We need an XYZ autosampler to go with our flow injection analyser. It dips a probe into standing tubes, one after another, while the analyser's own pump draws the sample. Our dealers sell to water and soil labs, and about 300 a year would go out. It's a middle-priced instrument: cost counts, but it can't miss a tube overnight.

It takes two of the labs' racks side by side, each 240 by 105 mm, on feet 4 mm wide and 8 mm high that are flush with the long edges and 225 mm over their ends. Corner tubes stand 15 mm in from the rack's edges. Tubes reach 150 mm above the surface the racks stand on, are 12 mm inside at the narrowest and hold up to 90 mm of liquid. The probe must get within 15 mm of that surface. Add ten 50 mL standards tubes, 30 mm across. Between samples the probe is washed in fresh liquid over its whole wetted length. It's a 1.6 mm tube, 50 g with its line. From any tube to any other, out and in again, should take 3 seconds at most.

Keep it under 400 mm wide, since the analyser stands beside it. Benches are 750 mm deep, tubing included, with a shelf 700 mm up. One person carries it, so 10 kg at most. It runs on 24 V and 80 W, and talks through two RS-232 ports, one USB port, five input lines and five output lines. Expect drips of salty and mildly acid water. Users change the probe, and lift out whatever washes it, by hand. We're a small sheet-metal and machining shop: no money for steel moulds, and one fitter with hand tools and a bench press builds each machine.

# The design

**What the tubes ask of the axes**

Two racks at a pitch of 107 mm put their corner tubes 182 mm apart across and 210 mm apart front to back. Ten standards go behind them in two staggered rows, and the wash place stands beside the standards. The probe then has to cover about 199 mm across and 281 mm in depth. I give it 222 and 290 mm.

Upward, the tip must clear tubes 150 mm high and then come down to 15 mm. A stroke of 156 mm puts the tip 166 mm above the surface under the racks' feet at the top and 10 mm above it at the bottom.

**One arm from a closed head**

A bridge on two side rails would be stiffer, but it puts guides on both sides of the tubes, where the drips fall. I choose a head at the rear, with an arm that reaches forward over the racks. All X guides and motors then sit behind one cover, and the front stays open for loading. The price is leverage: play at the carriage grows towards the arm's tip.

The next choice is where the vertical motor goes. A 42 mm stepper weighs about 0.22 kg, while the whole moving block with post, probe and line is about 0.14 kg. On the block, that motor would add 0.22 × 9.81 × 0.32 = 0.7 N m to an arm that already hangs with 1.1 N m. So it stays on the head's rear wall and works the probe through a push-pull cable.

The arm can also tip the machine. Stalled against a fixed obstacle, it pushes with 57 N at 193 mm above the bench, which makes 11.0 N m. Feet under the pan, 220 mm apart, would hold only an estimated 5.7 N m, and the machine could go over with its tubes. So two stainless bars, 390 mm long, carry the feet. Flat bars would lift the machine by their 4 mm, so their ends are cranked up by as much beside the pan. That leaves 2 mm under their middle, too little for a button head, and the screws that hold them are countersunk. On the weaker side they set the feet 95 mm further out, which adds 8.4 × 9.81 × 0.095 = 7.8 N m, and their own 0.5 kg adds 0.9. That makes about 14 N m. The bars sit 20 mm to the right of the pan's middle, so that both sides hold about alike.

**X: one shaft guides, the other keeps the arm level**

The milled 6061 carriage runs on two dry plastic bushes, 47 mm apart, on a 12 mm stainless shaft. A slotted acetal shoe on a second shaft, 67 mm higher, takes the arm's tipping moment: 1.1 N m / 67 mm = 16 N. Its slot is 14 mm high, so the two shafts needn't be exactly spaced.

The screw has a lead of 25.4 mm, so 370 mm/s needs 874 rpm. Reaching that speed in 0.2 s takes about 2 N for 1.15 kg. Friction at 0.2 adds 2 N from the weight, 7 N from the tipping pair, 2 N because the moving mass is centred 0.1 m in front of the shaft and 2 N because the shoe drags 67 mm above the bushes. The screw lies 34 mm below its shaft, which costs 2 × 0.2 × 34/47 = 29% of the thrust, so about 21 N is needed. A third of the motor's 0.55 N m at 60% efficiency gives 27 N. The rest speeds up the screw and the rotor.

A motor in line with the screw would widen the head by 30 mm or more. A 1:1 toothed belt puts it behind the screw instead. The belt is fitted through a window in the end plate, and the motor's bracket slides to tension it.

**Y: the screw inside the arm**

The arm is a 25.4 mm aluminium tube with a 19 mm bore. A belt inside it would need a pulley and a tensioner at the tip. A screw needs only a plain bush there, and it can be the motor's own shaft. A tab on the nut comes up through a slot in the tube and moves the acetal block. Two acetal rails in dovetails keep the block from rolling. The drive gives 13 N, and the 0.14 kg block needs only a few newtons.

**Z: a cable that pushes as well as pulls**

The post is 11 mm PPSU rod, 192 mm long between block and cap: 156 of stroke, 32 of slider and 2 of gap at the top, with 2 to spare. A flat along it keeps the slider from turning.

The 1.6 mm PEEK cable lies on a rotor of 32.5 mm radius, so the stroke is 275 degrees and the cable never overlaps itself. The housing round the rotor keeps the pushed cable in its groove. Half of 0.26 N m at 80% gives 3.2 N, against 0.7 N of weight plus friction in the sheath.

Downward, the free cable bows at 4π² × 1,160 / 158² = 1.8 N at full depth (1,160 N mm² being its bending stiffness). That limits the push and spares a probe that lands on something.

**Washing the probe**

The wash station is a polypropylene block with two 10 mm bores. Liquid enters one at the bottom, rises past the probe, spills over a weir and drains by gravity. The liquid stands 107 mm deep, which covers 90 mm of wetted probe. A bought peristaltic pump on the rear feeds it. The station hangs in a T-slot, held by a ball plunger at about 8 N.

**Making 300 a year without moulds**

- Pan, chassis and cover are laser-cut 5052, folded and powder-coated. Corners are left open at their roots.
- The foot bars are laser-cut from 4 mm stainless steel, countersunk, tapped for the feet's screws and bent twice near each end.
- The tray is vacuum-formed ABS over a raised tool, so the face that locates the racks is exact. It needs draft and rounded corners.
- The standards rack is cut from ABS sheet and bent hot.
- Carriage, end plates, block, slider and stator are milled, with bores that must agree cut in one set-up.
- Post, clamps and sleeves are turned from PPSU.

Motors, screws with nuts, bearings, belt, pump, switches and fittings are bought.

**Wiring and hoses**

One board on the rear wall carries the controller, three stepper drivers and the interface circuits; the sockets sit in the wall, and their leads plug into the board. A steel splash shield separates it from the moving parts and lifts out upwards. A seven-core ribbon rolls along the floor to the carriage; the other motors stand still and have fixed leads. The rinse and waste hoses pass through the pan's rear wall.

**Building and servicing it**

The fitter presses nuts into the sheet parts, then fits sockets, pump, Z drive, board and X motor to the chassis. Carriage, shafts and screw are joined between the end plates and slide in as one unit. Belt, bearing cap, shield and cover follow. Foot bars and feet are screwed under the pan. The head is screwed to the pan through 7 mm holes on M5 screws, which leaves 1 mm each way to align the probe on the corner tubes.

Two finger nuts release the probe. Thumbscrews release the whole vertical unit and its cable guide.

**Check against the brief**

- Racks, tubes and standards: met. The tip clears the tallest tube by 16 mm and reaches 10 mm above the surface they stand on.
- 12 mm tubes: to be tested. At full reach, play is about 0.6 mm from the block, 0.65 from the slider and 0.5 from the carriage, so roughly 2 mm with the small remainders. Racks and tray can shift by about 2 mm more. A 1.6 mm probe has 5.2 mm.
- Washed length: met, 90 mm in liquid 107 mm deep. How fast the pump renews the well's 8 mL isn't shown and is to be measured.
- 3 seconds: 0.36 + 0.85 + 0.36 = 1.6 s plus ramps; to be tested.
- Width: met, 390 mm of 400 over the foot bars. Depth: met over tray and pump, 508 mm. The cable's loop behind brings it to about 680 mm of 750, and its top stands about 600 mm high, under the shelf at 700; both are to be tested over the whole travel.
- Mass: met, 8.9 kg of 10.
- Power: 80 W at 24 V is 3.3 A, below the 4 A fuse; to be measured.
- Ports and lines: met, with two nine-pin sockets, one USB socket and a 15-pin socket for the ten lines.
- Probe and wash station by hand: met, the probe with its slider lowered, so that it comes out under the shelf, and the station once the arm is moved aside.
- Salty, acid drips: to be tested, since the head isn't sealed.
- No steel moulds, hand tools and a bench press: met. Cost and fitting time: not costed; both have to be worked out for 300 a year before release.

**Weak spots**

- A stall against a fixed obstacle tips the machine with 57 N × 0.193 m = 11.0 N m, against an estimated 14 holding it down. The centre of mass is only reckoned, so before release this is to be tried in a stall against a block. An obstacle that meets the post above 14 / 57 = 0.246 m would tip it, so X's motor current must be cut until it stalls below 14 / 0.415 = 34 N. In proportion, that leaves 27 × 34 / 57 = 16 N at 370 mm/s, less than the 21 N needed, so X must also run slower. Its 199 mm in the 0.85 s that Y takes need only 234 mm/s; whether the motor gives 21 N there is to be tested.
- The post bears only about 20 N at its top (20 × 192 / 98 = 39 MPa at its foot), less than X can push. Moving X only with the probe up spares the probe, not the post: for 34 N at the top of its cap, 205 mm up, its foot needs a section modulus of 34 × 205 / 39 = 179 mm³ instead of 98, so it must be made thicker.
- On the rotor the cable bends to 3,600 × 0.8 / 32.5 = 89 MPa at every stroke, near PEEK's strength of about 100. Its fatigue life has to be worked out, and a larger rotor drawn if that is too short.
- There are no encoders or brakes. A lost step is found only at the next homing, and only friction and the motor's detent hold the slider when power is off. That could miss tubes overnight, so the controller must home every axis at each wash and have the last tube sampled again if steps were lost; this isn't in the model yet, and it and the time it takes are to be tested through a night before release.
- The arm's slot in the cover is open and the guides have no seals, so mist can get in. Seals for both aren't drawn; the drip test must show whether they're needed.
- The power switch cuts all motor power, but there is no emergency stop, and that switch sits at the rear. Whether the arm needs a stop button at the front stays open until a risk assessment, due before release.

design.py (build123d, millimetres) builds the pieces and their assembly, and ends with product, the parts list, where each made piece names the folder of its shop programs. Its other words: bodies: what moves as one, the first standing still; joins: how the copies of a body hold; joints: a tree, each at 0 in the pose drawn; after: joints that move first; holds_by: the pair that keeps a setting, or hand, or load; couples: gears, screws, belts and cables; cables: drawn only; order: each copy with the way it comes from, and how far; show: about six seconds of the product at work; yearly: how many are made in a year; spec: the ratings, loads, sizes and flows of such a product; drives: what moves each axis; tools: tool points with their payload; unit: two parts of one bought reducer or screw. Part 1 of 3:

FILE: design.py
"""XYZ laboratory autosampler for two racks: X carriage in the head, Y block on the arm, cable-driven Z slider."""
import math

from build123d import *


# ---- Threads and fits
PITCH = {3: 0.5, 3.5: 0.6, 4: 0.7, 5: 0.8}
CLEAR = {3: 3.4, 4: 4.5, 5: 5.5}
CLINCH = {3: (4.2, 6.3, 1.5), 4: (5.4, 7.9, 2), 5: (6.4, 8.7, 2)}  # shank, body, height
SINK_D = 5.6  # ISO 7046 M3 head
LEAD_IN = 0.4
CORNER_GAP, CORNER_RELIEF = 0.3, 1.5  # folded box corners are open at their roots

# ---- Axes; y = 0 is the cover's face
X_TRAVEL, Y_TRAVEL, Z_TRAVEL = 222, 290, 156
ARM_X, ARM_Z = 98, 193
Z_DOWN = 62
SCREW_LEAD = 25.4

# ---- Base
FOOT_H, FOOT_D, FOOT_SEAT = 6, 20, 2.4
PAN_X, PAN_W, PAN_FRONT, PAN_REAR, PAN_T = -13, 254, -344, 106, 3
PAN_LIP, PAN_BACK, PAN_FLANGE = 25, 46.5, 29  # front wall, rear wall, flanges under the head
PAN_NOTCH_Y, PAN_NOTCH_Z = (8, 27), 23
FOOT_BAR_X, FOOT_BAR_Y, FOOT_BAR_L, FOOT_BAR_T = 20, (-328, 86), 390, 4  # two bars under the pan carry the feet
FOOT_BAR_CRANK, FOOT_BAR_SINK_D = (149, 173), 8.4  # the ends rise by the bar's thickness between pan and foot; ISO 7046 M4 head
FOOT_BAR_SCREWS = [(x, y) for x in (-110, 110) for y in FOOT_BAR_Y]
FEET = [(FOOT_BAR_X + s * (FOOT_BAR_L - FOOT_D) / 2, y) for s in (-1, 1) for y in FOOT_BAR_Y]
BASE_SCREWS = [(x, y) for x in (-108, 108) for y in (38, 68)]
BASE_HOLE, ACCESS_HOLE = 7, 12  # play to align the head; way for the key
HOSE_HOLES, HOSE_HOLE, HOSE_Z = (80, 100), 12, 32  # in the rear wall
TRAY_STOPS, TRAY_STOP_H = [(x, 1.2) for x in (-80, 80)], 15  # they keep the tray from sliding back
TRAY_W, TRAY_FRONT, TRAY_REAR, TRAY_RIM_Z, TRAY_DECK_Z = 256, -345, 3, 36, 15
TRAY_T, TRAY_RIM, TRAY_DRAFT, TRAY_CORNER, TRAY_FILLET = 1.6, 6.5, 5, 6, 2
BAY_PITCH, BAY_Y, BAY_L, BAY_W, BAY_DEPTH = 107, -207, 230, 78, 1.2
CHANNEL_W, CHANNEL_DEPTH, POCKET_L, POCKET_DEPTH = 14, 2.4, 32, 3.9
RIB_W, RIB_H, RIB_DRAFT = 5, 1.8, 20
RACK_X, RACK_Y, RACK_L, RACK_W, RACK_H, RACK_T = -31, -46, 198, 76, 65, 2
SEAT_PLAY, SEAT_DEPTH, SEAT_DRAFT, SEAT_CORNER = 0.5, 3.9, 10, 1  # the standards rack's seat, in a step across the tray's rear
RACK_PITCH, RACK_ROW, RACK_HOLE, SHELF_HOLE, SHELF_Z, SHELF_LEG = 35.5, 15, 30.5, 24, 31, 10  # for 50 mL tubes, up to 30 across
RACK_HOLES = [((2.25 - k - (y > 0) / 2) * RACK_PITCH, y) for y in (-RACK_ROW, RACK_ROW) for k in range(5)]

# ---- Head
HEAD_W, HEAD_D, HEAD_Z0, HEAD_Z1, SKIN = 330, 116, 59, 248, 2
SLOT_L, SLOT_H = 276, 29
COVER_SCREW_Z = 70
TIE_X, TIE_Y, TIE_FLOOR = 146, 104, 2
REAR_TIE = (-130, 73)
FLOOR_Z, WALL_Y = HEAD_Z0 + SKIN, HEAD_D - SKIN  # inner faces of the chassis
CHASSIS_W, CHASSIS_LIP, CHASSIS_TOP, CHASSIS_LIP_W = 324, 10, 22, 280
PLATE_X, PLATE_T, PLATE_TOP = 143, 10, 239  # end plates, from their inner faces
PLATE_MID = PLATE_X + PLATE_T / 2
PLATE_NOTCH, PLATE_NOTCH_H = 6, 50  # for the face plate
PLATE_FLOOR_Y, PLATE_WALL_Z, PLATE_HOLE = (22, 92), (90, 215), 4.8  # chassis screws
SHIELD_X, SHIELD_Y, SHIELD_T, SHIELD_FLANGE, SHIELD_Z0 = PLATE_X - 0.15, 74, 1.5, 19.5, 70  # it lifts out past the chassis' top flange
SHIELD_CUT, SHIELD_SCREW_Y = (74, 142), 85.5  # corner left free for the X motor
SHIELD_SCREWS = {-1: (90, 222), 1: (175, 222)}

# ---- X axis
GUIDE_Y, GUIDE_Z, GUIDE_D, GUIDE_SEAT = 20, (161, 228), 12, 4  # the lower shaft guides; the upper only keeps the arm level
GUIDE_L, GUIDE_PLAY, GUIDE_TAP = 2 * (PLATE_X + GUIDE_SEAT), 0.03, 12
BUSH_OD, BUSH_L, BUSH_FLANGE, BUSH_T, BUSH_PLAY = 14, 15, 20, 1, 0.07
X_SCREW_Z, X_SCREW_D, X_STEP_D, X_STEP_L, X_FLAT = 127, 12.7, 10, 22, 0.5
BEARING_ID, BEARING_OD, BEARING_W, BEARING_RELIEF = 8, 22, 7, 19.5  # 608
BEARING_SEAT, BEARING_SLIP, BEARING_FLOAT = BEARING_OD - 0.01, BEARING_OD + 0.01, 0.2  # M7 at the far end, H7 in the cap
HATCH_D, HATCH_PLAY, HATCH_W, HATCH_L, HATCH_T, HATCH_SCREW = 30, 0.04, 34, 56, 3, 22
BELT_WINDOW_W, BELT_WINDOW_D = 26, 36  # the bearing cap's hole runs on over the motor's pulley, so that the whole belt passes
X_NUT_D, X_NUT_L, X_NUT_FLANGE, X_NUT_HOLE, X_NUT_TAP = 20, 24, (26, 42, 5), 15.5, 10
BELT_PITCH, BELT_TEETH, BELT_W, PULLEY_TEETH, BELT_TILT = 2, 100, 6, 36, 20
BELT_C = (BELT_TEETH - PULLEY_TEETH) * BELT_PITCH / 2
PULLEY_X, PULLEY_OD, PULLEY_HUB, PULLEY_HUB_L, PULLEY_FLANGE, PULLEY_L = 125.5, 22.41, 18, 7, 26, 16
X_MOTOR_X, X_MOTOR_Y, X_MOTOR_Z = 121, GUIDE_Y + BELT_C * math.cos(math.radians(BELT_TILT)), X_SCREW_Z - BELT_C * math.sin(math.radians(BELT_TILT))
MOUNT_T, MOUNT_W, MOUNT_TOP, MOUNT_FOOT, MOUNT_SCREW = 3, 57, 30, 21.5, (15, 18)
BELT_SLACK, BELT_TAKE_UP = 5, 3  # the bracket slides forward to let the belt over a pulley's flange, and back to tighten it
NEMA17 = dict(side=42.3, length=34, pitch=31, pilot=22, boss=2, shaft=5, reach=24, front=8, rear=9, corner=4.5, hole=3, deep=4.5, heads=0)
NEMA23 = dict(side=56.4, length=41, pitch=47.14, pilot=38.1, boss=1.6, shaft=6.35, reach=21, front=5, rear=14, corner=4, hole=5.1, deep=5, heads=4.8)
NEMA17_SCREW = {**NEMA17, "shaft": 8}  # the Y motor, whose shaft is the lead screw
SHAFT_FLAT, SHAFT_FLAT_L = 0.5, 15
SWITCH_W, SWITCH_L, SWITCH_T, SWITCH_GAP, SWITCH_DEEP, SWITCH_EAR = 13, 24, 9, 5, 8, 4  # slotted optical switch
SWITCH_HOLES = (14, 20.5)  # from the mouth
X_SWITCH_Y, X_SWITCH_Z, X_PIN_X, PIN_D, PIN_SEAT = 40, 174, 26.5, 3, 8
RIBBON_PITCH, RIBBON_D, RIBBON_Y, RIBBON_RISE_Y, RIBBON_SPARE = 1.27, 1.2, 22, 38, 2.5  # it rolls between the floor and the carriage's lug
CLIP_W, CLIP_L, CLIP_T, CLIP_SCREW, CLIP_CHANNEL = 8, 24, 3, 8, (9.4, 1.1)  # the ribbon's two clamps
FLOOR_CLIP_X, LUG_CLIP_X, CLIP_TAP = 16, 1, 7

# ---- Carriage and arm, about the arm's axis
CARRIAGE_W, CARRIAGE_Y0, CARRIAGE_Y1 = 60, 5, 35
CARRIAGE_TOP, CARRIAGE_STEP, CARRIAGE_LOW, LUG_X = 22, -44, -88, 5
ARM_D, ARM_BORE, ARM_TIP = 25.4, 19.05, -336
ARM_ROOT, ARM_SHOULDER, ARM_SEAT_D, ARM_PLAY = 32.5, 4.5, 25, 0.02  # the tube's turned root
PINCH_SLIT, PINCH_X, PINCH_Y, PINCH_TAP = 1.5, 22.5, (10.5, 29.5), 31.5  # two screws draw the slit seat shut on the root
KEY_Y, KEY_Z0, KEY_L, KEY_W = 29.5, 10, 16, 3.05  # one dowel clocks the tube and locates the shoe
MOTOR_SCREW_SINK_D, MOTOR_SCREW_SINK = 6, 4
Y_SWITCH_X, Y_SWITCH_ROOM = -17, 13.6  # the switch lies in a groove in the carriage's side
SHOE_W, SHOE_H, SHOE_SLOT, SHOE_SCREWS, SHOE_TAP = 20, 24, 14, [(6, 9.5), (-6, 30.5)], 7
ARM_SLOT_W, ARM_SLOT_Y = 7.2, (-321, 0)
RAIL_W, RAIL_IN, RAIL_OUT, RAIL_Y, RAIL_R = 6, 10.9, 15.7, (-318, 4.8), 2
DOVETAIL_W, DOVETAIL_H, DOVETAIL_ANGLE, DOVETAIL_PLAY, DOVETAIL_LAND = 6, 1.7, 60, 0.06, 0.3
END_CAP_T, END_SPIGOT_D, END_SPIGOT_L, END_PRESS = 4, 19.4, 20, 0.08
END_BUSH_OD, END_BUSH_L, END_BUSH_FLANGE, END_BUSH_PLAY, END_HOLE = 8, 8, 12, 0.04, 12
END_LOCK, END_LOCK_L = 10, 5  # a pan screw from below locks the cap
END_GROOVE_D, END_GROOVE_W = ARM_D - 2 * END_LOCK_L - 1, 4  # for that screw's tip
FACE_X, FACE_H, FACE_T, FACE_SCREWS = (-48, 40), 46, 2, [(-24, 17), (24, -17)]
FACE_PLAY, FACE_FLAG_ROOM = 0.5, 1.5  # the plate slides off over tube and rails
Y_SCREW_D, Y_JOURNAL_D, Y_JOURNAL_L, Y_THREAD = 9.5, 6, 10, (-314.5, 30)
Y_NUT_D, Y_NUT_L = 18.6, 22
TAB_W, TAB_L, TAB_Z0, TAB_Z1, TAB_PRESS = 6.8, 18, 5.8, 12.3, 0.09

# ---- Y block and Z unit
BLOCK_X, BLOCK_Y, BLOCK_D, BLOCK_TOP, BLOCK_LOW, BLOCK_LEG = (-35, 19.5), -13, 22, 17, -12, -8.5
BLOCK_BORE, BLOCK_MOUTH, RAIL_PLAY, CROWN_PLAY = 26, 9.8, 0.05, 0.1
THUMB_Y, THUMB_D, THUMB_H, THUMB_L = (-5, 5), 8, 8, 12
SLEEVE_D, SLEEVE_HOLE, SLEEVE_FLANGE, SLEEVE_T = 5.4, 5.5, 7.5, 1.3
FLAG_X, FLAG_Z, FLAG_T, FLAG_SLIT, FLAG_IN, FLAG_OUT = (-24.5, -17.5), -5, 1.5, 1.8, 7, 13  # it stays within the cover's slot all along X
FLAG_SCREW, BLOCK_TAP = (sum(FLAG_X) / 2, 7.5), 7.5
GUIDE_PLATE_T, GUIDE_PLATE_X, GUIDE_HOLE, GUIDE_SCREW, GUIDE_SCREW_HOLE = 2, -13, 3, (-30.5, -6.5), 3.2
POST_X, POST_Y, POST_D, POST_L, POST_FLAT = -23, 1, 11, 192, 4.5
POST_FOOT_D, POST_FOOT_L, POST_END, POST_TAP, POST_PLAY = 10, 12, -19, 9, 0.02
POST_TOP_L, POST_PRESS, POST_LOCK_Z = 9, 0.06, 14
TONGUE_D, TONGUE_FLAT = 8, 3  # a D at each end of the post clocks it in the block, and the cap on it
TONGUE_RELIEFS, TONGUE_RELIEF_D = [(x, 2.3) for x in (-2.5, 2.5)], 2.5  # for the corners of the D
CAP_D, CAP_H, CAP_Y, TOP_GAP = 17, 13, 2, 2
SLIDER_H, SLIDER_PLAY, NOSE_W, NOSE_Y, NOSE_BLEND = 32, 0.05, 8, -18.5, 4
RELIEFS, RELIEF_D = [(x, 3.4) for x in (-3.3, 3.3)], 3  # for the corners of the post's flat
SLIT_Z, SLIT_H, SLIT_Y = (9.7, 22.5), 1.5, -11.2
WINDOW_Z, WINDOW_H, WINDOW_Y = 20.3, 4.5, 6.6
CABLE_D, CABLE_Y, CABLE_HOLE, SHEATH_D = 1.6, 7.6, 1.8, 3.2
SHEATH_M, SHEATH_SEAT = 3.5, 7  # the PTFE sheath, of bore 2, is screwed into a tapped seat at each end, whose crests sink 0.15 into it and hold about 35 N
PROBE_Y, PROBE_D, PROBE_WALL, PROBE_HOLE = -15, 1.6, 0.3, 1.7
PROBE_BELOW, PROBE_L, PROBE_BEND, PROBE_R, PROBE_END = 191, 312, 30, 20, 20
EYE_D, EYE_T, EYE_L, EYE_HOLE, EYE_AT, STUD_L, EYE_COLLAR = 5.4, 1.3, 8, 1.8, 4.4, 7, 0.8
STUD_M, STUD_NECK, STUD_NECK_L = 4, 3.1, 1.1
KNOB_D, KNOB_H, KNOB_RECESS, KNOB_RECESS_L = 9, 8, 5.8, 1.5
FITTING_L, FITTING_GRIP = 48, 8

# ---- Z drive on the rear wall, seen from behind
ROTOR_X, ROTOR_Z, ROTOR_R, ROTOR_D = 20, 162, 32.5, 66.4
HUB_D, HUB_Z, DISC_Z, DISC_T, HUB_SCREW_Z = 18, 7.5, 21.5, 10.5, 14
GROOVE_Z, GROOVE_W = 27.5, 1.85
SHAFT_TIP = NEMA17["reach"] - SKIN  # the rotor's blind bore seats on it
TAIL_ANGLE, TAIL_R, TAIL_SPARE = 10, 18, 10  # the cable's tail leaves the rim in a quarter circle, passes through the clamp and has room to be set
MOUTH_W, MOUTH_TURN = 6, 50  # the tail's channel opens widely at the rim, which leaves no feather edge
CLAMP_L, CLAMP_W, CLAMP_Z, CLAMP_H, CLAMP_PRESS, CLAMP_DIP = 14, 8, 25, 10.5, 0.09, 0.4  # the screw bends the cable into a dip under the cross hole
CLAMP_SCREW_L, CLAMP_KNOB, CLAMP_COLLAR = 8, (12, 2.5), (6, 5)  # DIN 464 M3; across, high
FLAG_R, FLAG_PIN_L, FLAG_TIP, HOME_ANGLE, STOP_Z, STOP_L = 22, 20, 8.5, 79, 18, 24  # the flag reaches 2.5 past the beam, and stays 2 off the floor
FLAG_ANGLE = HOME_ANGLE - math.degrees(Z_DOWN / ROTOR_R)
STATOR_W, STATOR_H, STATOR_BORE, STATOR_FLOOR, STATOR_CORNER = 84, 33, 66.9, 6.5, 6  # the bore leaves the cable 0.15 in its groove
STATOR_PILOT, STATOR_RING_D, STATOR_RING_H, ENTRY_D, ENTRY_L = NEMA17["pilot"] + 0.05, 28, 1.8, 3.5, 41  # a ring through the wall centres it on the motor
STATOR_SINK_D, STATOR_SINK = 6.2, 2  # the screws' heads lie below the floor, out of the flag's way
LEAD_HOLE, LEAD_HOLE_AT, LEAD_D, GROMMET_LIP, GROMMET_ROOM = 12, (-30, 6), 2, 1.5, 16  # the home switch's plug passes; a split grommet then closes the hole
FEED_X, FEED_Z0, FEED_T, FEED_NOSE_X, FEED_NOSE_H = (-37, -6), 18, 6, -28, 14
FEED_SCREWS, FEED_SCREW_Z = (-22, -12), 25
CABLE_Z = GROOVE_Z + GROOVE_W / 2

# ---- Rinse station and pump
RINSE_X, RINSE_Y, RINSE_W, RINSE_D, RINSE_R, RINSE_Z0, RINSE_H = 88, -53, 22, 34, 6, 42, 126
WELL_D, WELL_DEEP, WELL_Y, DRAIN_Y, WEIR_W, WEIR_DEEP, INLET_Z = 10, 117, -5.5, 8, 7, 10, 12
BRACKET_Z0, BRACKET_H, BRACKET_W, BRACKET_D, BRACKET_SCREWS = 80, 46, 22, 17, (6, 16)
CHEEK_X, CHEEK_D, CHEEK_H, CHEEK_R = 1, 5, 17, 3.2  # notch in the bracket's right cheek
HANGER_H, NECK_W, TEE_W, TEE_D, TEE_Y, TEE_PLAY, TEE_R = 23, 8, 16, 7, -12, 0.2, 3
BACKING_W, BACKING_H, BACKING_T = 46, 49, 1.5
INLET_TURN, UNION_AT = 30, (99, -2, 46)
INLET_M, DRAIN_M, PORT_PITCH, ELBOW_THREAD, ELBOW_GAP = 6, 8, 1, 8, 2  # taper threads, DIN 158: on PTFE tape they seal over more than a turn
INLET_BARB, DRAIN_BARB = (15, 0, 6), (16, 0, 7)  # their mouths, from the root of the thread
PLUNGER_M, PLUNGER_L, PLUNGER_BALL, PLUNGER_OUT, PLUNGER_GAP, PLUNGER_ROOM = 4, 9, 2.5, 0.53, 0.05, 5  # ball plunger of 0.8 stroke
DETENT_Z, DIMPLE_D, DIMPLE_SINK, TEE_RAMP = BRACKET_H - HANGER_H / 2, 1.5, 2, (1, 2)
PUMP_X, PUMP_Z, PUMP_D, PUMP_H, PUMP_MOTOR_D, PUMP_MOTOR_L = 100, 170, 52, 47, 37, 34
PUMP_EAR, PUMP_SCREW, PUMP_PORT, PUMP_PORT_Z, PUMP_BARB = 3, 32, 14, 34, 38

# ---- Electrics
BOARD_X, BOARD_Z, BOARD_W, BOARD_H, BOARD_T, STANDOFF_L = -70, 172, 120, 104, 1.6, 8
BOARD_HOLES, BOARD_KEEP_OUT = [(x, y) for x in (-55, 55) for y in (-47, 47)], 8  # no copper on any layer within this diameter
PLUG_PITCH, PLUG_H, POWER_PITCH, POWER_PLUG_H = 2.5, 9.8, 3.96, 16.5
PLUGS = {"COM1": (3, -44, -45, 0), "COM2": (3, -29, -45, 0), "USB": (4, -13, -45, 0), "AUX": (12, 14, -45, 0), "POWER": (2, 44, -46, 0), "RIBBON": (7, 54, -20, 90),
         "X_HOME": (3, -42, 45, 0), "Z_HOME": (3, -27, 45, 0), "PUMP": (2, -13, 45, 0), "X_MOTOR": (4, 8, 45, 0), "Z_MOTOR": (4, 38, 45, 0)}  # ways, x, y, turn
SOCKET_Z, SERIAL_X, USB_X, AUX_X, DC_X, POWER_X = 88, (-118, -80), -45, -3, 34, 60
DE9, DA15, D_SHELL_H = (16.3, 25), (24.7, 33.3), 7.9  # D-subminiature shell width and screw pitch
D_CUT_MORE, D_CUT_H, JACK_POST_H = 4.3, 11.4, 4.5  # rear-mount cut-outs of IEC 60807-3, 20.5 and 28.8 wide, which the plug's shell enters
USB_SHELL, USB_SCREW, DC_HOLE = (12, 11), 26, 12.2
ROCKER_CUT, ROCKER_Z, ROCKER_TILT = (19.4, 13), 0.6, 10

PX, PY, PZ, NX, NY, NZ = (1, 0, 0), (0, 1, 0), (0, 0, 1), (-1, 0, 0), (0, -1, 0), (0, 0, -1)
BASE = (Align.CENTER, Align.CENTER, Align.MIN)
SIDES = (-1, 1)


# ======== Features that many pieces share
def facing(point, way, x_dir=None):
    return Plane(point, x_dir=x_dir, z_dir=way).location


def polar(r, angle):
    return r * math.cos(math.radians(angle)), r * math.sin(math.radians(angle))


def square(pitch):
    return [(x * pitch / 2, y * pitch / 2) for x in SIDES for y in SIDES]


def holes(points, way, d, depth, lead=0):
    """Holes from the points along way, with a 45 degree lead-in."""
    with Locations(*[facing(p, way) for p in points]):
        Cylinder(d / 2, depth, align=BASE, mode=Mode.SUBTRACT)
        if lead:
            Cone(d / 2 + lead, d / 2, lead, align=BASE, mode=Mode.SUBTRACT)


def tapped(points, way, m, depth):
    """Blind threads; the tap drill goes three pitches further."""
    holes(points, way, m, depth)
    holes(points, way, m - PITCH[m], depth + 3 * PITCH[m])


def slab(x, y, z, mode=Mode.ADD):
    with Locations((min(x), min(y), min(z))):
        Box(abs(x[1] - x[0]), abs(y[1] - y[0]), abs(z[1] - z[0]), align=Align.MIN, mode=mode)


def folded(outside, t):
    """Section of a strip folded at right angles, inside radius t; its outer corners run anticlockwise."""
    outer = [Vector(p) for p in outside]
    left = [Vector(0, 0, t).cross((b - a).normalized()) for a, b in zip(outer, outer[1:])]
    inner = [p + a + b for p, a, b in zip(outer, [Vector()] + left, left + [Vector()])]
    with BuildSketch(mode=Mode.PRIVATE) as section:
        Polygon(*outer, *inner[::-1], align=None)
        for corners, r in ((outer, 2 * t), (inner, t)):
            fillet([v for v in section.vertices() if any((Vector(v) - p).length < 1e-6 for p in corners[1:-1])], r)
    return section.sketch


def half_section(*points):
    """Half a turned piece, as (radius, z)."""
    with BuildSketch(Plane.XZ, mode=Mode.PRIVATE) as section:
        Polygon(*points, align=None)
    return section.sketch


def at_y(y):
    return Plane.XZ.offset(-y)


def d_outline(width, height):
    """A D-subminiature shell, with sides at 10 degrees."""
    with BuildSketch(mode=Mode.PRIVATE) as shell:
        Trapezoid(width + 0.8, height, 80, rotation=180)
        fillet(shell.vertices(), 2.4)
    return shell.sketch


def d_bore(d, flat, corner):
    """A round bore with a flat toward +y, as a cutter leaves it."""
    with BuildSketch(mode=Mode.PRIVATE) as bore:
        Circle(d / 2)
        with Locations((0, flat)):
            Rectangle(d, d, align=(Align.CENTER, Align.MIN), mode=Mode.SUBTRACT)
        fillet(bore.vertices().group_by(Axis.Y)[-1], corner)
    return bore.sketch


# ======== Base
def make_base_pan():
    a, t, back = PAN_W / 2, PAN_T, 2 * PAN_T + CORNER_RELIEF
    side, riser = TRAY_RIM_Z - TRAY_T - FOOT_H, HEAD_Z0 - FOOT_H
    with BuildPart() as pan:
        extrude(at_y(PAN_FRONT + back) * folded([(-a, side), (-a, 0), (a, 0), (a, side)], t), PAN_REAR - PAN_FRONT - 2 * back, dir=PY)
        extrude(Plane.YZ * folded([(PAN_FRONT, PAN_LIP), (PAN_FRONT, 0), (PAN_REAR, 0), (PAN_REAR, PAN_BACK)], t), a - back, both=True)
        between = (t + CORNER_GAP - a, a - t - CORNER_GAP)
        slab(between, (PAN_FRONT, PAN_FRONT + t), (back, PAN_LIP))
        slab(between, (PAN_REAR - t, PAN_REAR), (back, PAN_BACK))
        for s in SIDES:
            wall = (s * a, s * (a - t))
            slab(wall, (PAN_FRONT, PAN_REAR), (back, side))
            corners = [(s * a, back), (s * a, riser), (s * (a - PAN_FLANGE), riser)][::s]
            extrude(at_y(PAN_NOTCH_Y[1]) * folded(corners, t), PAN_REAR - PAN_NOTCH_Y[1], dir=PY)
            slab(wall, PAN_NOTCH_Y, (PAN_NOTCH_Z, side), Mode.SUBTRACT)
        holes([(x, y, 0) for x, y in FOOT_BAR_SCREWS], PZ, CLINCH[4][0], t)
        holes([(x, y, 0) for x, y in TRAY_STOPS], PZ, CLEAR[4], t)
        holes([(x, y, 0) for x, y in BASE_SCREWS], PZ, ACCESS_HOLE, t)
        holes([(x, y, riser) for x, y in BASE_SCREWS], NZ, BASE_HOLE, t)
        holes([(x, PAN_REAR, HOSE_Z) for x in HOSE_HOLES], NY, HOSE_HOLE, t)
    return pan.part


def make_foot_bar():  # z = 0 is the underside of its middle
    a, t, (x0, x1) = FOOT_BAR_L / 2, FOOT_BAR_T, FOOT_BAR_CRANK
    under = [(-a, t), (-x1, t), (-x0, 0), (x0, 0), (x1, t), (a, t)]
    with BuildPart() as bar:
        with BuildSketch(Plane.XZ):
            Polygon(*under, *[(x, z + t) for x, z in under[::-1]], align=None)
        extrude(amount=FOOT_D, both=True)
        with BuildSketch(Plane.XY.offset(-1)):
            SlotOverall(FOOT_BAR_L, FOOT_D)
        extrude(amount=3 * t, mode=Mode.INTERSECT)
        holes([(x - FOOT_BAR_X, 0, 0) for x, _ in FOOT_BAR_SCREWS[::2]], PZ, CLEAR[4], t, (FOOT_BAR_SINK_D - CLEAR[4]) / 2)
        holes([(x - FOOT_BAR_X, 0, t) for x, _ in FEET[::2]], PZ, 4, t)
    return bar.part


def drafted(width, length, corner, height, way, draft, edge=0):
    """A pad or recess of the tray, which narrows along way."""
    with BuildPart() as pad:
        with BuildSketch():
            RectangleRounded(width, length, corner)
        extrude(amount=height, dir=way, taper=draft)
        if edge:
            fillet(pad.edges().group_by(Axis.Z)[0], edge)
    return pad.part


def tray_hollow(grow):
    """The room in the tray, grown by a wall for its underside; z = 0 is the top of the rim."""
    length, middle, deck = TRAY_REAR - TRAY_FRONT, (TRAY_REAR + TRAY_FRONT) / 2, TRAY_DECK_Z - TRAY_RIM_Z - grow
    bay_y, side, edge = BAY_Y - middle, 0.7 * grow, 1.5 if grow else 0
    channels = [k * BAY_PITCH for k in (-1, 0, 1)]
    recesses = [([(s * BAY_PITCH / 2, bay_y) for s in SIDES], BAY_W, BAY_L - CHANNEL_W, BAY_DEPTH),
                ([(x, bay_y) for x in channels], CHANNEL_W - 2, BAY_L - POCKET_L, CHANNEL_DEPTH),
                ([(x, bay_y + s * (BAY_L - POCKET_L) / 2) for x in channels for s in SIDES], CHANNEL_W, POCKET_L, POCKET_DEPTH)]
    with BuildPart() as hollow:
        add(drafted(TRAY_W - 2 * (TRAY_RIM - grow), length - 2 * (TRAY_RIM - grow), TRAY_CORNER + grow, -deck, NZ, TRAY_DRAFT, TRAY_FILLET + grow))
        # a rib runs round each end pocket; the outer ones run into the wall
        for k in (-1, 0, 1):
            with Locations(*[(k * (BAY_PITCH + RIB_W), bay_y + s * (BAY_L - POCKET_L + RIB_W) / 2, deck) for s in SIDES]):
                add(drafted(CHANNEL_W + 2 * RIB_W * (1 + abs(k)) - grow, POCKET_L + RIB_W - grow, 3 - grow / 2, RIB_H, PZ, RIB_DRAFT), mode=Mode.SUBTRACT)
        more = RIB_H * math.tan(math.radians(RIB_DRAFT)) + side
        for places, w, l, depth in recesses:
            with Locations(*[(x, y, deck + RIB_H) for x, y in places]):
                add(drafted(w + 2 * more, l + 2 * more, 3 + more, RIB_H + depth, NZ, RIB_DRAFT, edge))
        # a step runs across the rear from wall to wall, and the rack's seat is sunk in it; both cut through the deck's fillet
        more = SEAT_PLAY + (SEAT_DEPTH + TRAY_FILLET) * math.tan(math.radians(SEAT_DRAFT)) + grow
        for x, w, depth in (0, 2 * (PAN_X - RACK_X) + RACK_L, BAY_DEPTH), (RACK_X - PAN_X, RACK_L, SEAT_DEPTH):
            with Locations((x, RACK_Y - middle, deck + grow + TRAY_FILLET)):
                add(drafted(w + 2 * more, RACK_W + 2 * more, SEAT_CORNER - SEAT_PLAY + more, TRAY_FILLET + depth + grow, NZ, SEAT_DRAFT, edge))
    return hollow.part


def make_tray():
    with BuildPart() as tray:
        with BuildSketch():
            Rectangle(TRAY_W, TRAY_REAR - TRAY_FRONT)
        extrude(amount=-TRAY_T)
        add(tray_hollow(TRAY_T))
        add(tray_hollow(0), mode=Mode.SUBTRACT)
    return tray.part


def rack_channel(width, height, hole):
    a = width / 2
    with BuildPart() as channel:
        extrude(Plane.YZ * folded([(a, -height), (a, 0), (-a, 0), (-a, -height)], RACK_T), RACK_L / 2, both=True)
        holes([(x, y, 0) for x, y in RACK_HOLES], NZ, hole, RACK_T)
    return channel.part


def make_standards_rack():
    return rack_channel(RACK_W, RACK_H, RACK_HOLE)


def make_rack_shelf():
    return rack_channel(RACK_W - 2 * RACK_T, SHELF_LEG, SHELF_HOLE)


# ======== Head
def rear_wall(x, z, along=0, up=0):
    """A point on the outside of the rear wall; along and up as seen from behind."""
    return x - along, HEAD_D, z + up


MOUNT_SCREWS = [(X_MOTOR_X + MOUNT_SCREW[0], X_MOTOR_Y + s * MOUNT_SCREW[1]) for s in SIDES]
STANDOFFS = [rear_wall(BOARD_X + x, BOARD_Z + z) for x, z in BOARD_HOLES]
D_SOCKETS = (SERIAL_X[0], DE9), (SERIAL_X[1], DE9), (AUX_X, DA15)
JACK_POSTS = [rear_wall(x, SOCKET_Z, s * size[1] / 2) for x, size in D_SOCKETS for s in SIDES]
USB_SCREWS = [rear_wall(USB_X, SOCKET_Z, s * USB_SCREW / 2) for s in SIDES]
PUMP_SCREWS = [rear_wall(PUMP_X, PUMP_Z, 0, s * PUMP_SCREW) for s in SIDES]
PLATE_FLOOR_SCREWS = [(s * PLATE_MID, y, HEAD_Z0) for s in SIDES for y in PLATE_FLOOR_Y]
PLATE_WALL_SCREWS = [rear_wall(s * PLATE_MID, z) for s in SIDES for z in PLATE_WALL_Z]
COVER_SCREWS = [(s * PLATE_MID, 0, COVER_SCREW_Z) for s in SIDES]
CLIP_SCREW_Y = [RIBBON_Y + s * CLIP_SCREW for s in SIDES]


def make_chassis():
    t, top, front = SKIN, HEAD_Z1 - SKIN, SKIN + CORNER_GAP
    with BuildPart() as chassis:
        extrude(Plane.YZ * folded([(front + 2 * t + 1, HEAD_Z0), (HEAD_D, HEAD_Z0), (HEAD_D, top), (HEAD_D - CHASSIS_TOP, top)], t), CHASSIS_W / 2, both=True)
        extrude(Plane.YZ * folded([(front, HEAD_Z0 + CHASSIS_LIP), (front, HEAD_Z0), (GUIDE_Y, HEAD_Z0)], t), CHASSIS_LIP_W / 2, both=True)
        # floor
        holes([(PAN_X + x, y, HEAD_Z0) for x, y in BASE_SCREWS], PZ, CLINCH[5][0], t)
        holes(PLATE_FLOOR_SCREWS, PZ, PLATE_HOLE, t)
        holes([(FLOOR_CLIP_X, y, HEAD_Z0) for y in CLIP_SCREW_Y], PZ, CLINCH[3][0], t)
        with BuildSketch(Plane.XY.offset(HEAD_Z0)):
            with Locations(*[(x, y + (BELT_TAKE_UP - BELT_SLACK) / 2) for x, y in MOUNT_SCREWS]):
                SlotCenterToCenter(BELT_SLACK + BELT_TAKE_UP, CLEAR[4], rotation=90)
        extrude(amount=t, mode=Mode.SUBTRACT)
        # top flange
        holes([(s * TIE_X, TIE_Y, top) for s in SIDES], NZ, CLINCH[3][0], t)
        # rear wall
        holes(PLATE_WALL_SCREWS, NY, PLATE_HOLE, t)
        holes(STANDOFFS + [rear_wall(*REAR_TIE)], NY, CLINCH[3][0], t)
        holes(USB_SCREWS + [rear_wall(ROTOR_X, ROTOR_Z, *p) for p in square(NEMA17["pitch"])], NY, CLEAR[3], t)
        holes([rear_wall(ROTOR_X, ROTOR_Z)], NY, STATOR_RING_D + 0.3, t)
        holes([rear_wall(ROTOR_X, ROTOR_Z, *LEAD_HOLE_AT)], NY, LEAD_HOLE, t)
        holes([rear_wall(PUMP_X, PUMP_Z)], NY, PUMP_MOTOR_D + 1, t)
        holes(PUMP_SCREWS, NY, CLINCH[4][0], t)
        holes([rear_wall(DC_X, SOCKET_Z)], NY, DC_HOLE, t)
        with BuildSketch(at_y(HEAD_D)):
            for x, (width, screws) in D_SOCKETS:
                with Locations((x, SOCKET_Z)):
                    add(d_outline(width + D_CUT_MORE, D_CUT_H))
                    SlotCenterToCenter(screws, CLEAR[3])
            with Locations((USB_X, SOCKET_Z)):
                RectangleRounded(USB_SHELL[0] + 0.8, USB_SHELL[1] + 0.8, 1)
            with Locations((POWER_X, SOCKET_Z)):
                Rectangle(*ROCKER_CUT)
        extrude(amount=t, mode=Mode.SUBTRACT)
    return chassis.part


def make_cover():
    a, t, back = HEAD_W / 2, SKIN, 2 * SKIN + CORNER_RELIEF / 2
    skirt = (HEAD_Z0, HEAD_Z1 - back)
    with BuildPart() as cover:
        extrude(at_y(back) * folded([(a, HEAD_Z0), (a, HEAD_Z1), (-a, HEAD_Z1), (-a, HEAD_Z0)], t), HEAD_D - back, dir=PY)
        extrude(Plane.YZ * folded([(HEAD_D, HEAD_Z1), (0, HEAD_Z1), (0, HEAD_Z0)], t), a - back, both=True)
        slab((t + CORNER_GAP - a, a - t - CORNER_GAP), (0, t), skirt)
        for s in SIDES:
            slab((s * a, s * (a - t)), (0, HEAD_D), skirt)
        with BuildSketch(at_y(t)):
            with Locations((0, ARM_Z)):
                SlotOverall(SLOT_L, SLOT_H)
        extrude(amount=t, mode=Mode.SUBTRACT)
        holes(COVER_SCREWS, PY, CLEAR[3], t, (SINK_D - CLEAR[3]) / 2)
        holes([(RINSE_X, 0, BRACKET_Z0 + z) for z in BRACKET_SCREWS], PY, CLEAR[3], t)
        holes([(RINSE_X, 0, BRACKET_Z0 + DETENT_Z)], PY, PLUNGER_ROOM, t)
        holes([(s * TIE_X, TIE_Y, HEAD_Z1) for s in SIDES], NZ, CLEAR[4], t)
    return cover.part


def make_splash_shield():
    a, t, rear = SHIELD_X, SHIELD_T, SHIELD_Y + SHIELD_FLANGE
    with BuildPart() as shield:
        extrude(Plane.XY.offset(SHIELD_Z0) * folded([(-a, rear), (-a, SHIELD_Y), (a, SHIELD_Y), (a, rear)], t), PLATE_TOP - SHIELD_Z0, dir=PZ)
        slab((SHIELD_CUT[0], a), (SHIELD_Y, rear), (SHIELD_Z0, SHIELD_CUT[1]), Mode.SUBTRACT)
        for s in SIDES:
            holes([(s * a, SHIELD_SCREW_Y, z) for z in SHIELD_SCREWS[s]], (-s, 0, 0), CLINCH[4][0], t)
    return shield.part


def belt_window():
    with BuildSketch(Plane.YZ, mode=Mode.PRIVATE) as window:
        with Locations(Pos(GUIDE_Y, X_SCREW_Z) * Rot(0, 0, -BELT_TILT)):
            Circle(HATCH_D / 2)
            Rectangle(BELT_C, BELT_WINDOW_W, align=(Align.MIN, Align.CENTER))
            with Locations((BELT_C, 0)):
                Circle(BELT_WINDOW_D / 2)
    return window.sketch


def end_plate(s):
    """The inner face is x = 0, and the plate lies toward s."""
    out, mid = (s, 0, 0), s * PLATE_T / 2
    with BuildPart() as plate:
        with BuildSketch(Plane.YZ) as outline:
            with Locations((SKIN, FLOOR_Z)):
                Rectangle(WALL_Y - SKIN, PLATE_TOP - FLOOR_Z, align=Align.MIN)
            chamfer(outline.vertices(), 3)
            with Locations((PLATE_NOTCH, ARM_Z)):
                RectangleRounded(PLATE_NOTCH_H, PLATE_NOTCH_H + 6, 7.5, align=(Align.MAX, Align.CENTER), mode=Mode.SUBTRACT)
        extrude(amount=s * PLATE_T)
        holes([(0, GUIDE_Y, z) for z in GUIDE_Z], out, GUIDE_D, GUIDE_SEAT, LEAD_IN)
        holes([(0, GUIDE_Y, z) for z in GUIDE_Z], out, CLEAR[5], PLATE_T)
        holes([(0, SHIELD_SCREW_Y, z) for z in SHIELD_SCREWS[s]], out, CLEAR[4], PLATE_T)
        if s > 0:
            extrude(belt_window(), PLATE_T, dir=out, mode=Mode.SUBTRACT)
            holes([(0, GUIDE_Y, X_SCREW_Z + k * HATCH_SCREW) for k in SIDES], out, 4, PLATE_T)
            holes([(0, X_SWITCH_Y + y, X_SWITCH_Z) for y in SWITCH_HOLES], out, 3, PLATE_T)
        else:
            holes([(0, GUIDE_Y, X_SCREW_Z)], out, BEARING_SEAT, BEARING_W, LEAD_IN)
            holes([(0, GUIDE_Y, X_SCREW_Z)], out, BEARING_RELIEF, PLATE_T)
        tapped([(mid, y, FLOOR_Z) for y in PLATE_FLOOR_Y], PZ, 4, 10)
        tapped([(mid, WALL_Y, z) for z in PLATE_WALL_Z], NY, 4, 10)
        tapped([(mid, SKIN, COVER_SCREW_Z)], PY, 3, 8)
    return plate.part


def make_drive_end_plate():
    return end_plate(1)


def make_far_end_plate():
    return end_plate(-1)


def make_bearing_cap():  # z = 0 is flush with the end plate's inner face
    with BuildPart() as cap:
        Cylinder((HATCH_D - HATCH_PLAY) / 2, PLATE_T, align=BASE)
        chamfer(cap.edges().group_by(Axis.Z)[0], LEAD_IN)
        with BuildSketch(Plane.XY.offset(PLATE_T)):
            SlotOverall(HATCH_L, HATCH_W)
        extrude(amount=HATCH_T)
        holes([(0, 0, 0)], PZ, BEARING_SLIP, BEARING_W + BEARING_FLOAT, LEAD_IN)
        holes([(0, 0, 0)], PZ, BEARING_RELIEF, BEARING_W + 1.5)
        holes([(s * HATCH_SCREW, 0, PLATE_T) for s in SIDES], PZ, CLEAR[4], HATCH_T)
    return cap.part


def make_guide_shaft():
    with BuildPart() as shaft:
        Cylinder((GUIDE_D - GUIDE_PLAY) / 2, GUIDE_L)
        chamfer(shaft.edges().filter_by(GeomType.CIRCLE), 0.5)
        for s in SIDES:
            tapped([(0, 0, s * GUIDE_L / 2)], (0, 0, -s), 5, GUIDE_TAP)
    return shaft.part


def make_motor_bracket():  # about the X motor's shaft and face
    t, floor = MOUNT_T, FLOOR_Z - X_MOTOR_Z
    with BuildPart() as bracket:
        extrude(Plane.XZ * folded([(0, MOUNT_TOP), (0, floor), (MOUNT_FOOT, floor)], t), MOUNT_W / 2, both=True)
        holes([(0, 0, 0)], PX, NEMA23["pilot"] + 0.3, t)  # NEMA 23 face
        holes([(0, y, z) for y, z in square(NEMA23["pitch"])], PX, CLEAR[4], t)
        holes([(MOUNT_SCREW[0], s * MOUNT_SCREW[1], floor) for s in SIDES], PZ, CLINCH[4][0], t)
    return bracket.part


# ======== Carriage and arm
def carriage_outline():
    a = CARRIAGE_W / 2
    with BuildSketch(at_y(CARRIAGE_Y1), mode=Mode.PRIVATE) as outline:
        Polygon((-a, CARRIAGE_LOW), (LUG_X, CARRIAGE_LOW), (LUG_X, CARRIAGE_STEP), (a, CARRIAGE_STEP), (a, CARRIAGE_TOP), (-a, CARRIAGE_TOP), align=None)
    return outline.sketch


def make_carriage():
    a, front, rear, top = CARRIAGE_W / 2, CARRIAGE_Y0, CARRIAGE_Y1, CARRIAGE_TOP
    nut_z = X_SCREW_Z - ARM_Z
    with BuildPart() as carriage:
        extrude(carriage_outline(), rear - front, dir=NY)
        # arm's seat, with its slit, screws and dowel
        holes([(0, front, 0)], PY, ARM_SEAT_D, ARM_ROOT - front, LEAD_IN)
        slab((0, a), (front, rear), (-PINCH_SLIT / 2, PINCH_SLIT / 2), Mode.SUBTRACT)
        holes([(PINCH_X, y, top) for y in PINCH_Y], NZ, CLEAR[4], top)
        tapped([(PINCH_X, y, top) for y in PINCH_Y], NZ, 4, PINCH_TAP)
        holes([(0, KEY_Y, top)], NZ, PIN_D, top)
        # Y motor (NEMA 17 face) and face plate
        holes([(0, front, 0)], PY, NEMA17["pilot"] + 0.1, rear - front)
        motor_screws = [(x, front, z) for x, z in square(NEMA17["pitch"])]
        holes(motor_screws, PY, CLEAR[3], rear - front)
        holes(motor_screws, PY, MOTOR_SCREW_SINK_D, MOTOR_SCREW_SINK)
        tapped([(x, front, z) for x, z in FACE_SCREWS], PY, 3, 8)
        # guide bushes, shoe and X nut
        for s in SIDES:
            holes([(s * a, GUIDE_Y, GUIDE_Z[0] - ARM_Z)], (-s, 0, 0), BUSH_OD, a, LEAD_IN)
        tapped([(x, y, top) for x, y in SHOE_SCREWS], NZ, 3, SHOE_TAP)
        holes([(LUG_X, GUIDE_Y, nut_z)], NX, X_NUT_D + 0.25, a + LUG_X)
        tapped([(LUG_X, GUIDE_Y, nut_z + s * X_NUT_HOLE) for s in SIDES], NX, 4, X_NUT_TAP)
        # Y home switch, X home pin and the ribbon's clamp
        slab((-a, Y_SWITCH_X), (front, rear), (FLAG_Z - Y_SWITCH_ROOM / 2, FLAG_Z + Y_SWITCH_ROOM / 2), Mode.SUBTRACT)
        holes([(Y_SWITCH_X, front + y, FLAG_Z) for y in SWITCH_HOLES], PX, 3, -Y_SWITCH_X)
        holes([(X_PIN_X, rear, X_SWITCH_Z - ARM_Z)], NY, PIN_D, PIN_SEAT + 1)
        tapped([(LUG_CLIP_X, y, CARRIAGE_LOW) for y in CLIP_SCREW_Y], PZ, 3, CLIP_TAP)
    return carriage.part


def shoe_slot():
    with BuildSketch(Plane.YZ, mode=Mode.PRIVATE) as slot:
        with Locations((GUIDE_Y, GUIDE_Z[1] - ARM_Z - CARRIAGE_TOP)):
            SlotOverall(SHOE_SLOT, GUIDE_D + BUSH_PLAY, rotation=90)
    return slot.sketch


def make_guide_shoe():  # it bears on the upper shaft to front and rear, and floats up and down
    with BuildPart() as shoe:
        slab((-SHOE_W / 2, SHOE_W / 2), (CARRIAGE_Y0, CARRIAGE_Y1), (0, SHOE_H))
        extrude(shoe_slot(), SHOE_W / 2, both=True, mode=Mode.SUBTRACT)
        chamfer([edge for face in shoe.faces().filter_by(Axis.X) for wire in face.inner_wires() for edge in wire.edges()], LEAD_IN)
        holes([(x, y, 0) for x, y in SHOE_SCREWS], PZ, CLEAR[3], SHOE_H)
        holes([(0, KEY_Y, 0)], PZ, KEY_W, KEY_Z0 + KEY_L - CARRIAGE_TOP + 1)
    return shoe.part


def make_face_plate():
    with BuildPart() as plate:
        with BuildSketch(at_y(FACE_T)):
            with Locations((sum(FACE_X) / 2, 0)):
                RectangleRounded(FACE_X[1] - FACE_X[0], FACE_H, 3)
            Circle(ARM_D / 2 + FACE_PLAY, mode=Mode.SUBTRACT)
            RectangleRounded(2 * (RAIL_OUT + FACE_PLAY), RAIL_W + 2 * FACE_PLAY, 1, mode=Mode.SUBTRACT)
            with Locations((0, FLAG_Z)):
                RectangleRounded(FACE_FLAG_ROOM - FLAG_X[0], FLAG_T + 2 * FACE_FLAG_ROOM, 1, align=(Align.MAX, Align.CENTER), mode=Mode.SUBTRACT)
        extrude(amount=FACE_T)
        holes([(x, 0, z) for x, z in FACE_SCREWS], PY, CLEAR[3], FACE_T, (SINK_D - CLEAR[3]) / 2)
    return plate.part


def make_arm_tube():
    bore, r, root = ARM_BORE / 2, ARM_D / 2, (ARM_SEAT_D - ARM_PLAY) / 2
    with BuildPart() as tube:
        with BuildSketch():
            Polygon((bore, ARM_TIP), (r, ARM_TIP), (r, ARM_SHOULDER), (root, ARM_SHOULDER), (root, ARM_ROOT - 0.5), (root - 0.5, ARM_ROOT), (bore, ARM_ROOT), align=None)
        revolve(axis=Axis.Y)
        holes([(0, ARM_TIP, 0)], PY, END_SPIGOT_D, END_SPIGOT_L + 2, LEAD_IN)
        holes([(0, ARM_TIP + END_LOCK, 0)], NZ, 3, ARM_D)
        with BuildSketch():
            with Locations((0, sum(ARM_SLOT_Y) / 2)):
                SlotOverall(ARM_SLOT_Y[1] - ARM_SLOT_Y[0], ARM_SLOT_W, rotation=90)
            with Locations((0, ARM_ROOT)):  # notch for the dowel
                SlotCenterToCenter(2 * (ARM_ROOT - KEY_Y + 0.5), KEY_W, rotation=90)
        extrude(amount=ARM_D, mode=Mode.SUBTRACT)
        for s in SIDES:  # dovetails for the rails, which slide in from the root
            with BuildSketch(Plane((s * RAIL_IN, RAIL_Y[0], 0), x_dir=PY, z_dir=(s, 0, 0))):
                with Locations((-DOVETAIL_W / 2, 0)):
                    SlotOverall(ARM_ROOT + 2 * DOVETAIL_W - RAIL_Y[0], DOVETAIL_W, align=(Align.MIN, Align.CENTER))
            extrude(amount=2, taper=90 - DOVETAIL_ANGLE, mode=Mode.SUBTRACT)
    return tube.part


def dovetail_at(height):
    """Half the width of a rail's foot."""
    return (DOVETAIL_W - DOVETAIL_PLAY) / 2 - height / math.tan(math.radians(DOVETAIL_ANGLE))


def rail_section():
    land = dovetail_at(DOVETAIL_LAND)
    half = [(land, 0), (land, DOVETAIL_LAND), (dovetail_at(DOVETAIL_H), DOVETAIL_H), (RAIL_W / 2, DOVETAIL_H), (RAIL_W / 2, RAIL_OUT - RAIL_IN)]
    with BuildSketch(mode=Mode.PRIVATE) as section:
        Polygon(*half, *[(-x, y) for x, y in half[::-1]], align=None)
        fillet(section.vertices().group_by(Axis.Y)[-1], RAIL_R)
    return section.sketch


def make_side_rail():
    with BuildPart() as rail:
        extrude(rail_section(), RAIL_Y[1] - RAIL_Y[0], dir=PZ)
    return rail.part


def make_end_cap():
    r, spigot = ARM_D / 2, (END_SPIGOT_D + END_PRESS) / 2
    with BuildPart() as cap:
        revolve(half_section((0, -END_CAP_T), (r - 1, -END_CAP_T), (r, 1 - END_CAP_T), (r, 0), (spigot, 0), (spigot, END_SPIGOT_L - 0.8), (spigot - 0.8, END_SPIGOT_L), (0, END_SPIGOT_L)), Axis.Z)
        add(ring(END_GROOVE_D, ARM_D, END_LOCK - END_GROOVE_W / 2, END_LOCK + END_GROOVE_W / 2), mode=Mode.SUBTRACT)
        holes([(0, 0, END_SPIGOT_L)], NZ, END_BUSH_OD, END_HOLE, LEAD_IN)
    return cap.part


# ======== Y block and Z unit, about the arm's axis and the block's middle
def make_nut_tab():
    with BuildPart() as tab:
        with BuildSketch():
            SlotOverall(TAB_L, TAB_W + TAB_PRESS, rotation=90)
        extrude(amount=TAB_Z1 - TAB_Z0)
        holes([(0, y, 0) for y in THUMB_Y], PZ, 3, TAB_Z1 - TAB_Z0)
    return tab.part


def tongue_bore():
    return d_bore(TONGUE_D, TONGUE_FLAT, 2.05)


def tongue_socket(mouth, way, depth):
    """The socket for a D of the post."""
    x, y, z = mouth
    extrude(Pos(mouth) * tongue_bore(), depth, dir=way, mode=Mode.SUBTRACT)
    holes([(x + u, y + v, z) for u, v in TONGUE_RELIEFS], way, TONGUE_RELIEF_D, depth)


def make_y_block():
    x0, x1 = BLOCK_X
    rear = BLOCK_D / 2
    with BuildPart() as block:
        with BuildSketch(at_y(rear)) as outline:
            Polygon((x0, BLOCK_LOW), (-BLOCK_MOUTH, BLOCK_LOW), (-BLOCK_MOUTH, BLOCK_LEG), (x1, BLOCK_LEG), (x1, BLOCK_TOP), (x0, BLOCK_TOP), align=None)
            fillet(outline.vertices().filter_by(lambda v: v.X in BLOCK_X), 1)
            Circle(BLOCK_BORE / 2, mode=Mode.SUBTRACT)
            RectangleRounded(2 * (RAIL_OUT + CROWN_PLAY), RAIL_W + 2 * RAIL_PLAY, RAIL_R + RAIL_PLAY, mode=Mode.SUBTRACT)
        extrude(amount=BLOCK_D)
        with BuildSketch(at_y(rear)):  # slit for the home flag
            with Locations((FLAG_X[1] + FLAG_SLIT / 2, FLAG_Z)):
                SlotOverall(-x0, FLAG_SLIT, align=(Align.MAX, Align.CENTER))
        extrude(amount=FLAG_IN, mode=Mode.SUBTRACT)
        holes([(0, y, BLOCK_TOP) for y in THUMB_Y], NZ, SLEEVE_HOLE, BLOCK_TOP)
        holes([(POST_X, POST_Y, BLOCK_TOP)], NZ, POST_FOOT_D, POST_FOOT_L + 0.5, 0.2)
        tongue_socket((POST_X, POST_Y, BLOCK_TOP), NZ, 0.5 - POST_END)
        holes([(POST_X, -rear, POST_LOCK_Z)], PY, 3, rear + POST_Y)
        holes([(POST_X, POST_Y, BLOCK_LOW)], PZ, CLEAR[3], -BLOCK_LOW)
        tapped([(*FLAG_SCREW, BLOCK_LOW), (*GUIDE_SCREW, BLOCK_LOW)], PZ, 3, BLOCK_TAP)
    return block.part

def make_screw_sleeve():
    r, length = SLEEVE_D / 2, BLOCK_TOP - TAB_Z1
    with BuildPart() as sleeve:
        revolve(half_section((1.6, -length), (r, -length), (r, 0), (SLEEVE_FLANGE / 2, 0), (SLEEVE_FLANGE / 2, SLEEVE_T), (1.6, SLEEVE_T)), Axis.Z)
    return sleeve.part


def make_home_flag():
    with BuildPart() as flag:
        with BuildSketch():
            RectangleRounded(FLAG_X[1] - FLAG_X[0], FLAG_IN + FLAG_OUT, 1)
        extrude(amount=FLAG_T)
    return flag.part


def make_guide_plate():
    x0, x1, a, probe_y = BLOCK_X[0], GUIDE_PLATE_X, BLOCK_D / 2, POST_Y + PROBE_Y
    with BuildPart() as plate:
        with BuildSketch() as outline:
            Polygon((x0, a), (x0, -a), (POST_X - 3, probe_y - 4.5), (POST_X + 3, probe_y - 4.5), (x1, -a), (x1, a), align=None)
            fillet(outline.vertices(), 2)
        extrude(amount=GUIDE_PLATE_T)
        holes([(POST_X, probe_y, 0)], PZ, GUIDE_HOLE, GUIDE_PLATE_T)
        holes([(POST_X, POST_Y, 0), (*GUIDE_SCREW, 0)], PZ, GUIDE_SCREW_HOLE, GUIDE_PLATE_T)
    return plate.part


def make_post():
    r, foot, tongue, top, end = POST_D / 2, (POST_FOOT_D - POST_PLAY) / 2, (TONGUE_D - 2 * POST_PLAY) / 2, (TONGUE_D + POST_PRESS) / 2, POST_L + POST_TOP_L
    with BuildPart() as post:
        revolve(half_section((0, POST_END), (tongue - 0.5, POST_END), (tongue, POST_END + 0.5), (tongue, -POST_FOOT_L), (foot - 0.5, -POST_FOOT_L), (foot, 0.5 - POST_FOOT_L), (foot, 0),
                             (r, 0), (r, POST_L), (top, POST_L), (top, end - 0.5), (top - 0.5, end), (0, end)), Axis.Z)
        slab((-r, r), (POST_FLAT, r), (1, end), Mode.SUBTRACT)  # the flat that keeps the slider from turning
        for z in (POST_END, -POST_FOOT_L), (POST_L, end):
            slab((-r, r), (TONGUE_FLAT - POST_PLAY, r), z, Mode.SUBTRACT)
        tapped([(0, 0, POST_END)], PZ, 3, POST_TAP)
    return post.part


def make_post_cap():
    with BuildPart() as cap:
        with Locations((0, CAP_Y)):
            Cylinder(CAP_D / 2, CAP_H, align=BASE)
        tongue_socket((0, 0, 0), PZ, POST_TOP_L + 0.5)
        holes([(0, CABLE_Y, CAP_H)], NZ, CABLE_HOLE, CAP_H)
        tapped([(0, CABLE_Y, CAP_H)], NZ, SHEATH_M, SHEATH_SEAT)
    return cap.part


def slider_bore():
    return d_bore(POST_D + 2 * SLIDER_PLAY, POST_FLAT + SLIDER_PLAY, 3.1)


def make_slider():
    with BuildPart() as slider:
        with BuildSketch() as outline:
            with Locations((0, CAP_Y)):
                Circle(CAP_D / 2)
            with Locations((0, NOSE_Y / 2)):
                RectangleRounded(NOSE_W, -NOSE_Y, 1)
            fillet(outline.vertices().filter_by(lambda v: -CAP_D / 2 < v.Y < 0), NOSE_BLEND)
        extrude(amount=SLIDER_H)
        extrude(slider_bore(), SLIDER_H, dir=PZ, mode=Mode.SUBTRACT)
        holes([(x, y, 0) for x, y in RELIEFS], PZ, RELIEF_D, SLIDER_H)
        for z in SLIT_Z:
            slab((-NOSE_W, NOSE_W), (NOSE_Y, SLIT_Y), (z - SLIT_H / 2, z + SLIT_H / 2), Mode.SUBTRACT)
        slab((-CAP_D, CAP_D), (WINDOW_Y, CAP_D), (WINDOW_Z, WINDOW_Z + WINDOW_H), Mode.SUBTRACT)  # the cable is crimped flat in here
        holes([(0, CABLE_Y, SLIDER_H)], NZ, CABLE_HOLE, SLIDER_H / 2 + 2)
        holes([(0, PROBE_Y + (PROBE_HOLE - PROBE_D) / 2, 0)], PZ, PROBE_HOLE, SLIDER_H)
    return slider.part


def make_probe_clamp():
    r, neck = STUD_M / 2, STUD_NECK / 2
    with BuildPart() as clamp:
        revolve(half_section((0, -EYE_L), (EYE_D / 2, -EYE_L), (EYE_D / 2, 0), (neck, 0), (neck, STUD_NECK_L), (r, STUD_NECK_L), (r, STUD_L - 0.5), (r - 0.5, STUD_L), (0, STUD_L)), Axis.Z)
        for s in SIDES:
            slab((-EYE_D, EYE_D), (s * EYE_T / 2, s * EYE_D), (-EYE_L, -EYE_COLLAR), Mode.SUBTRACT)
        holes([(0, -EYE_T, -EYE_AT)], PY, EYE_HOLE, 2 * EYE_T)
    return clamp.part


def make_clamp_nut():
    with BuildPart() as nut:
        Cylinder(KNOB_D / 2, KNOB_H, align=BASE)
        chamfer(nut.edges().group_by(Axis.Z)[-1], 0.8)
        holes([(0, 0, 0)], PZ, KNOB_RECESS, KNOB_RECESS_L)
        holes([(0, 0, 0)], PZ, STUD_M, KNOB_H)
    return nut.part


def probe_top(run):
    """The point that lies run beyond the probe's bend."""
    c, s = polar(1, PROBE_BEND)
    return PROBE_R * (1 - c) + run * s, 0, PROBE_L + PROBE_R * s + run * c


def make_probe():
    with BuildPart() as probe:
        with BuildLine() as path:
            stem = Line((0, 0, 0), (0, 0, PROBE_L))
            TangentArc(stem @ 1, probe_top(0), tangent=PZ)
            Line(probe_top(0), probe_top(PROBE_END))
        with BuildSketch():
            Circle(PROBE_D / 2)
            Circle(PROBE_D / 2 - PROBE_WALL, mode=Mode.SUBTRACT)
        sweep(path=path.line)
    return probe.part


# ======== Z drive; z = 0 is the outside of the rear wall
Z_SWITCH_PLACE = Rot(0, 0, HOME_ANGLE) * Pos(FLAG_R, -SWITCH_DEEP / 2, STATOR_FLOOR)
Z_SWITCH_SCREWS = [tuple((Z_SWITCH_PLACE * Pos(0, y, 0)).position) for y in SWITCH_HOLES]
CLAMP_PLACE = Rot(0, 0, TAIL_ANGLE) * Pos(ROTOR_R - TAIL_R - CLAMP_L / 2, TAIL_R, CLAMP_Z)


def tail_way(radius, turn, straight=0):
    """An arc about the middle of the tail's bend, from where it leaves the rim, and a straight run beyond it."""
    with BuildLine(mode=Mode.PRIVATE) as way:
        bend = CenterArc(polar(ROTOR_R - TAIL_R, TAIL_ANGLE), radius, TAIL_ANGLE, turn)
        if straight:
            Line(bend @ 1, bend @ 1 + bend % 1 * straight)
    return way.wire()


def tail_channel():
    return tail_way(TAIL_R, 90, CLAMP_L + TAIL_SPARE), GROOVE_W


def tail_mouth():
    return tail_way(TAIL_R + (MOUTH_W - GROOVE_W) / 2, MOUTH_TURN), MOUTH_W


def clamp_outline(more=0):
    with BuildSketch(mode=Mode.PRIVATE) as outline:
        SlotOverall(CLAMP_L + more, CLAMP_W + more)
    return outline.sketch


def make_rotor():
    r, root, top = ROTOR_D / 2, ROTOR_R - CABLE_D / 2, DISC_Z + DISC_T
    with BuildPart() as rotor:
        revolve(half_section((0, HUB_Z), (HUB_D / 2, HUB_Z), (HUB_D / 2, DISC_Z), (r, DISC_Z), (r, GROOVE_Z), (root, GROOVE_Z), (root, GROOVE_Z + GROOVE_W), (r, GROOVE_Z + GROOVE_W), (r, top), (0, top)), Axis.Z)
        holes([(0, 0, HUB_Z)], PZ, NEMA17["shaft"], SHAFT_TIP - HUB_Z, LEAD_IN)
        holes([(HUB_D / 2, 0, HUB_SCREW_Z)], NX, 3, HUB_D / 2)
        for way, width in tail_channel(), tail_mouth():
            with BuildSketch(Plane.XY.offset(GROOVE_Z)):
                SlotArc(way, width)
            extrude(amount=DISC_T, dir=PZ, mode=Mode.SUBTRACT)
        extrude(CLAMP_PLACE * clamp_outline(), DISC_T, mode=Mode.SUBTRACT)
        holes([(*polar(FLAG_R, FLAG_ANGLE), DISC_Z)], PZ, PIN_D, FLAG_TIP + FLAG_PIN_L - DISC_Z)  # the flag is pressed down to this floor
    return rotor.part
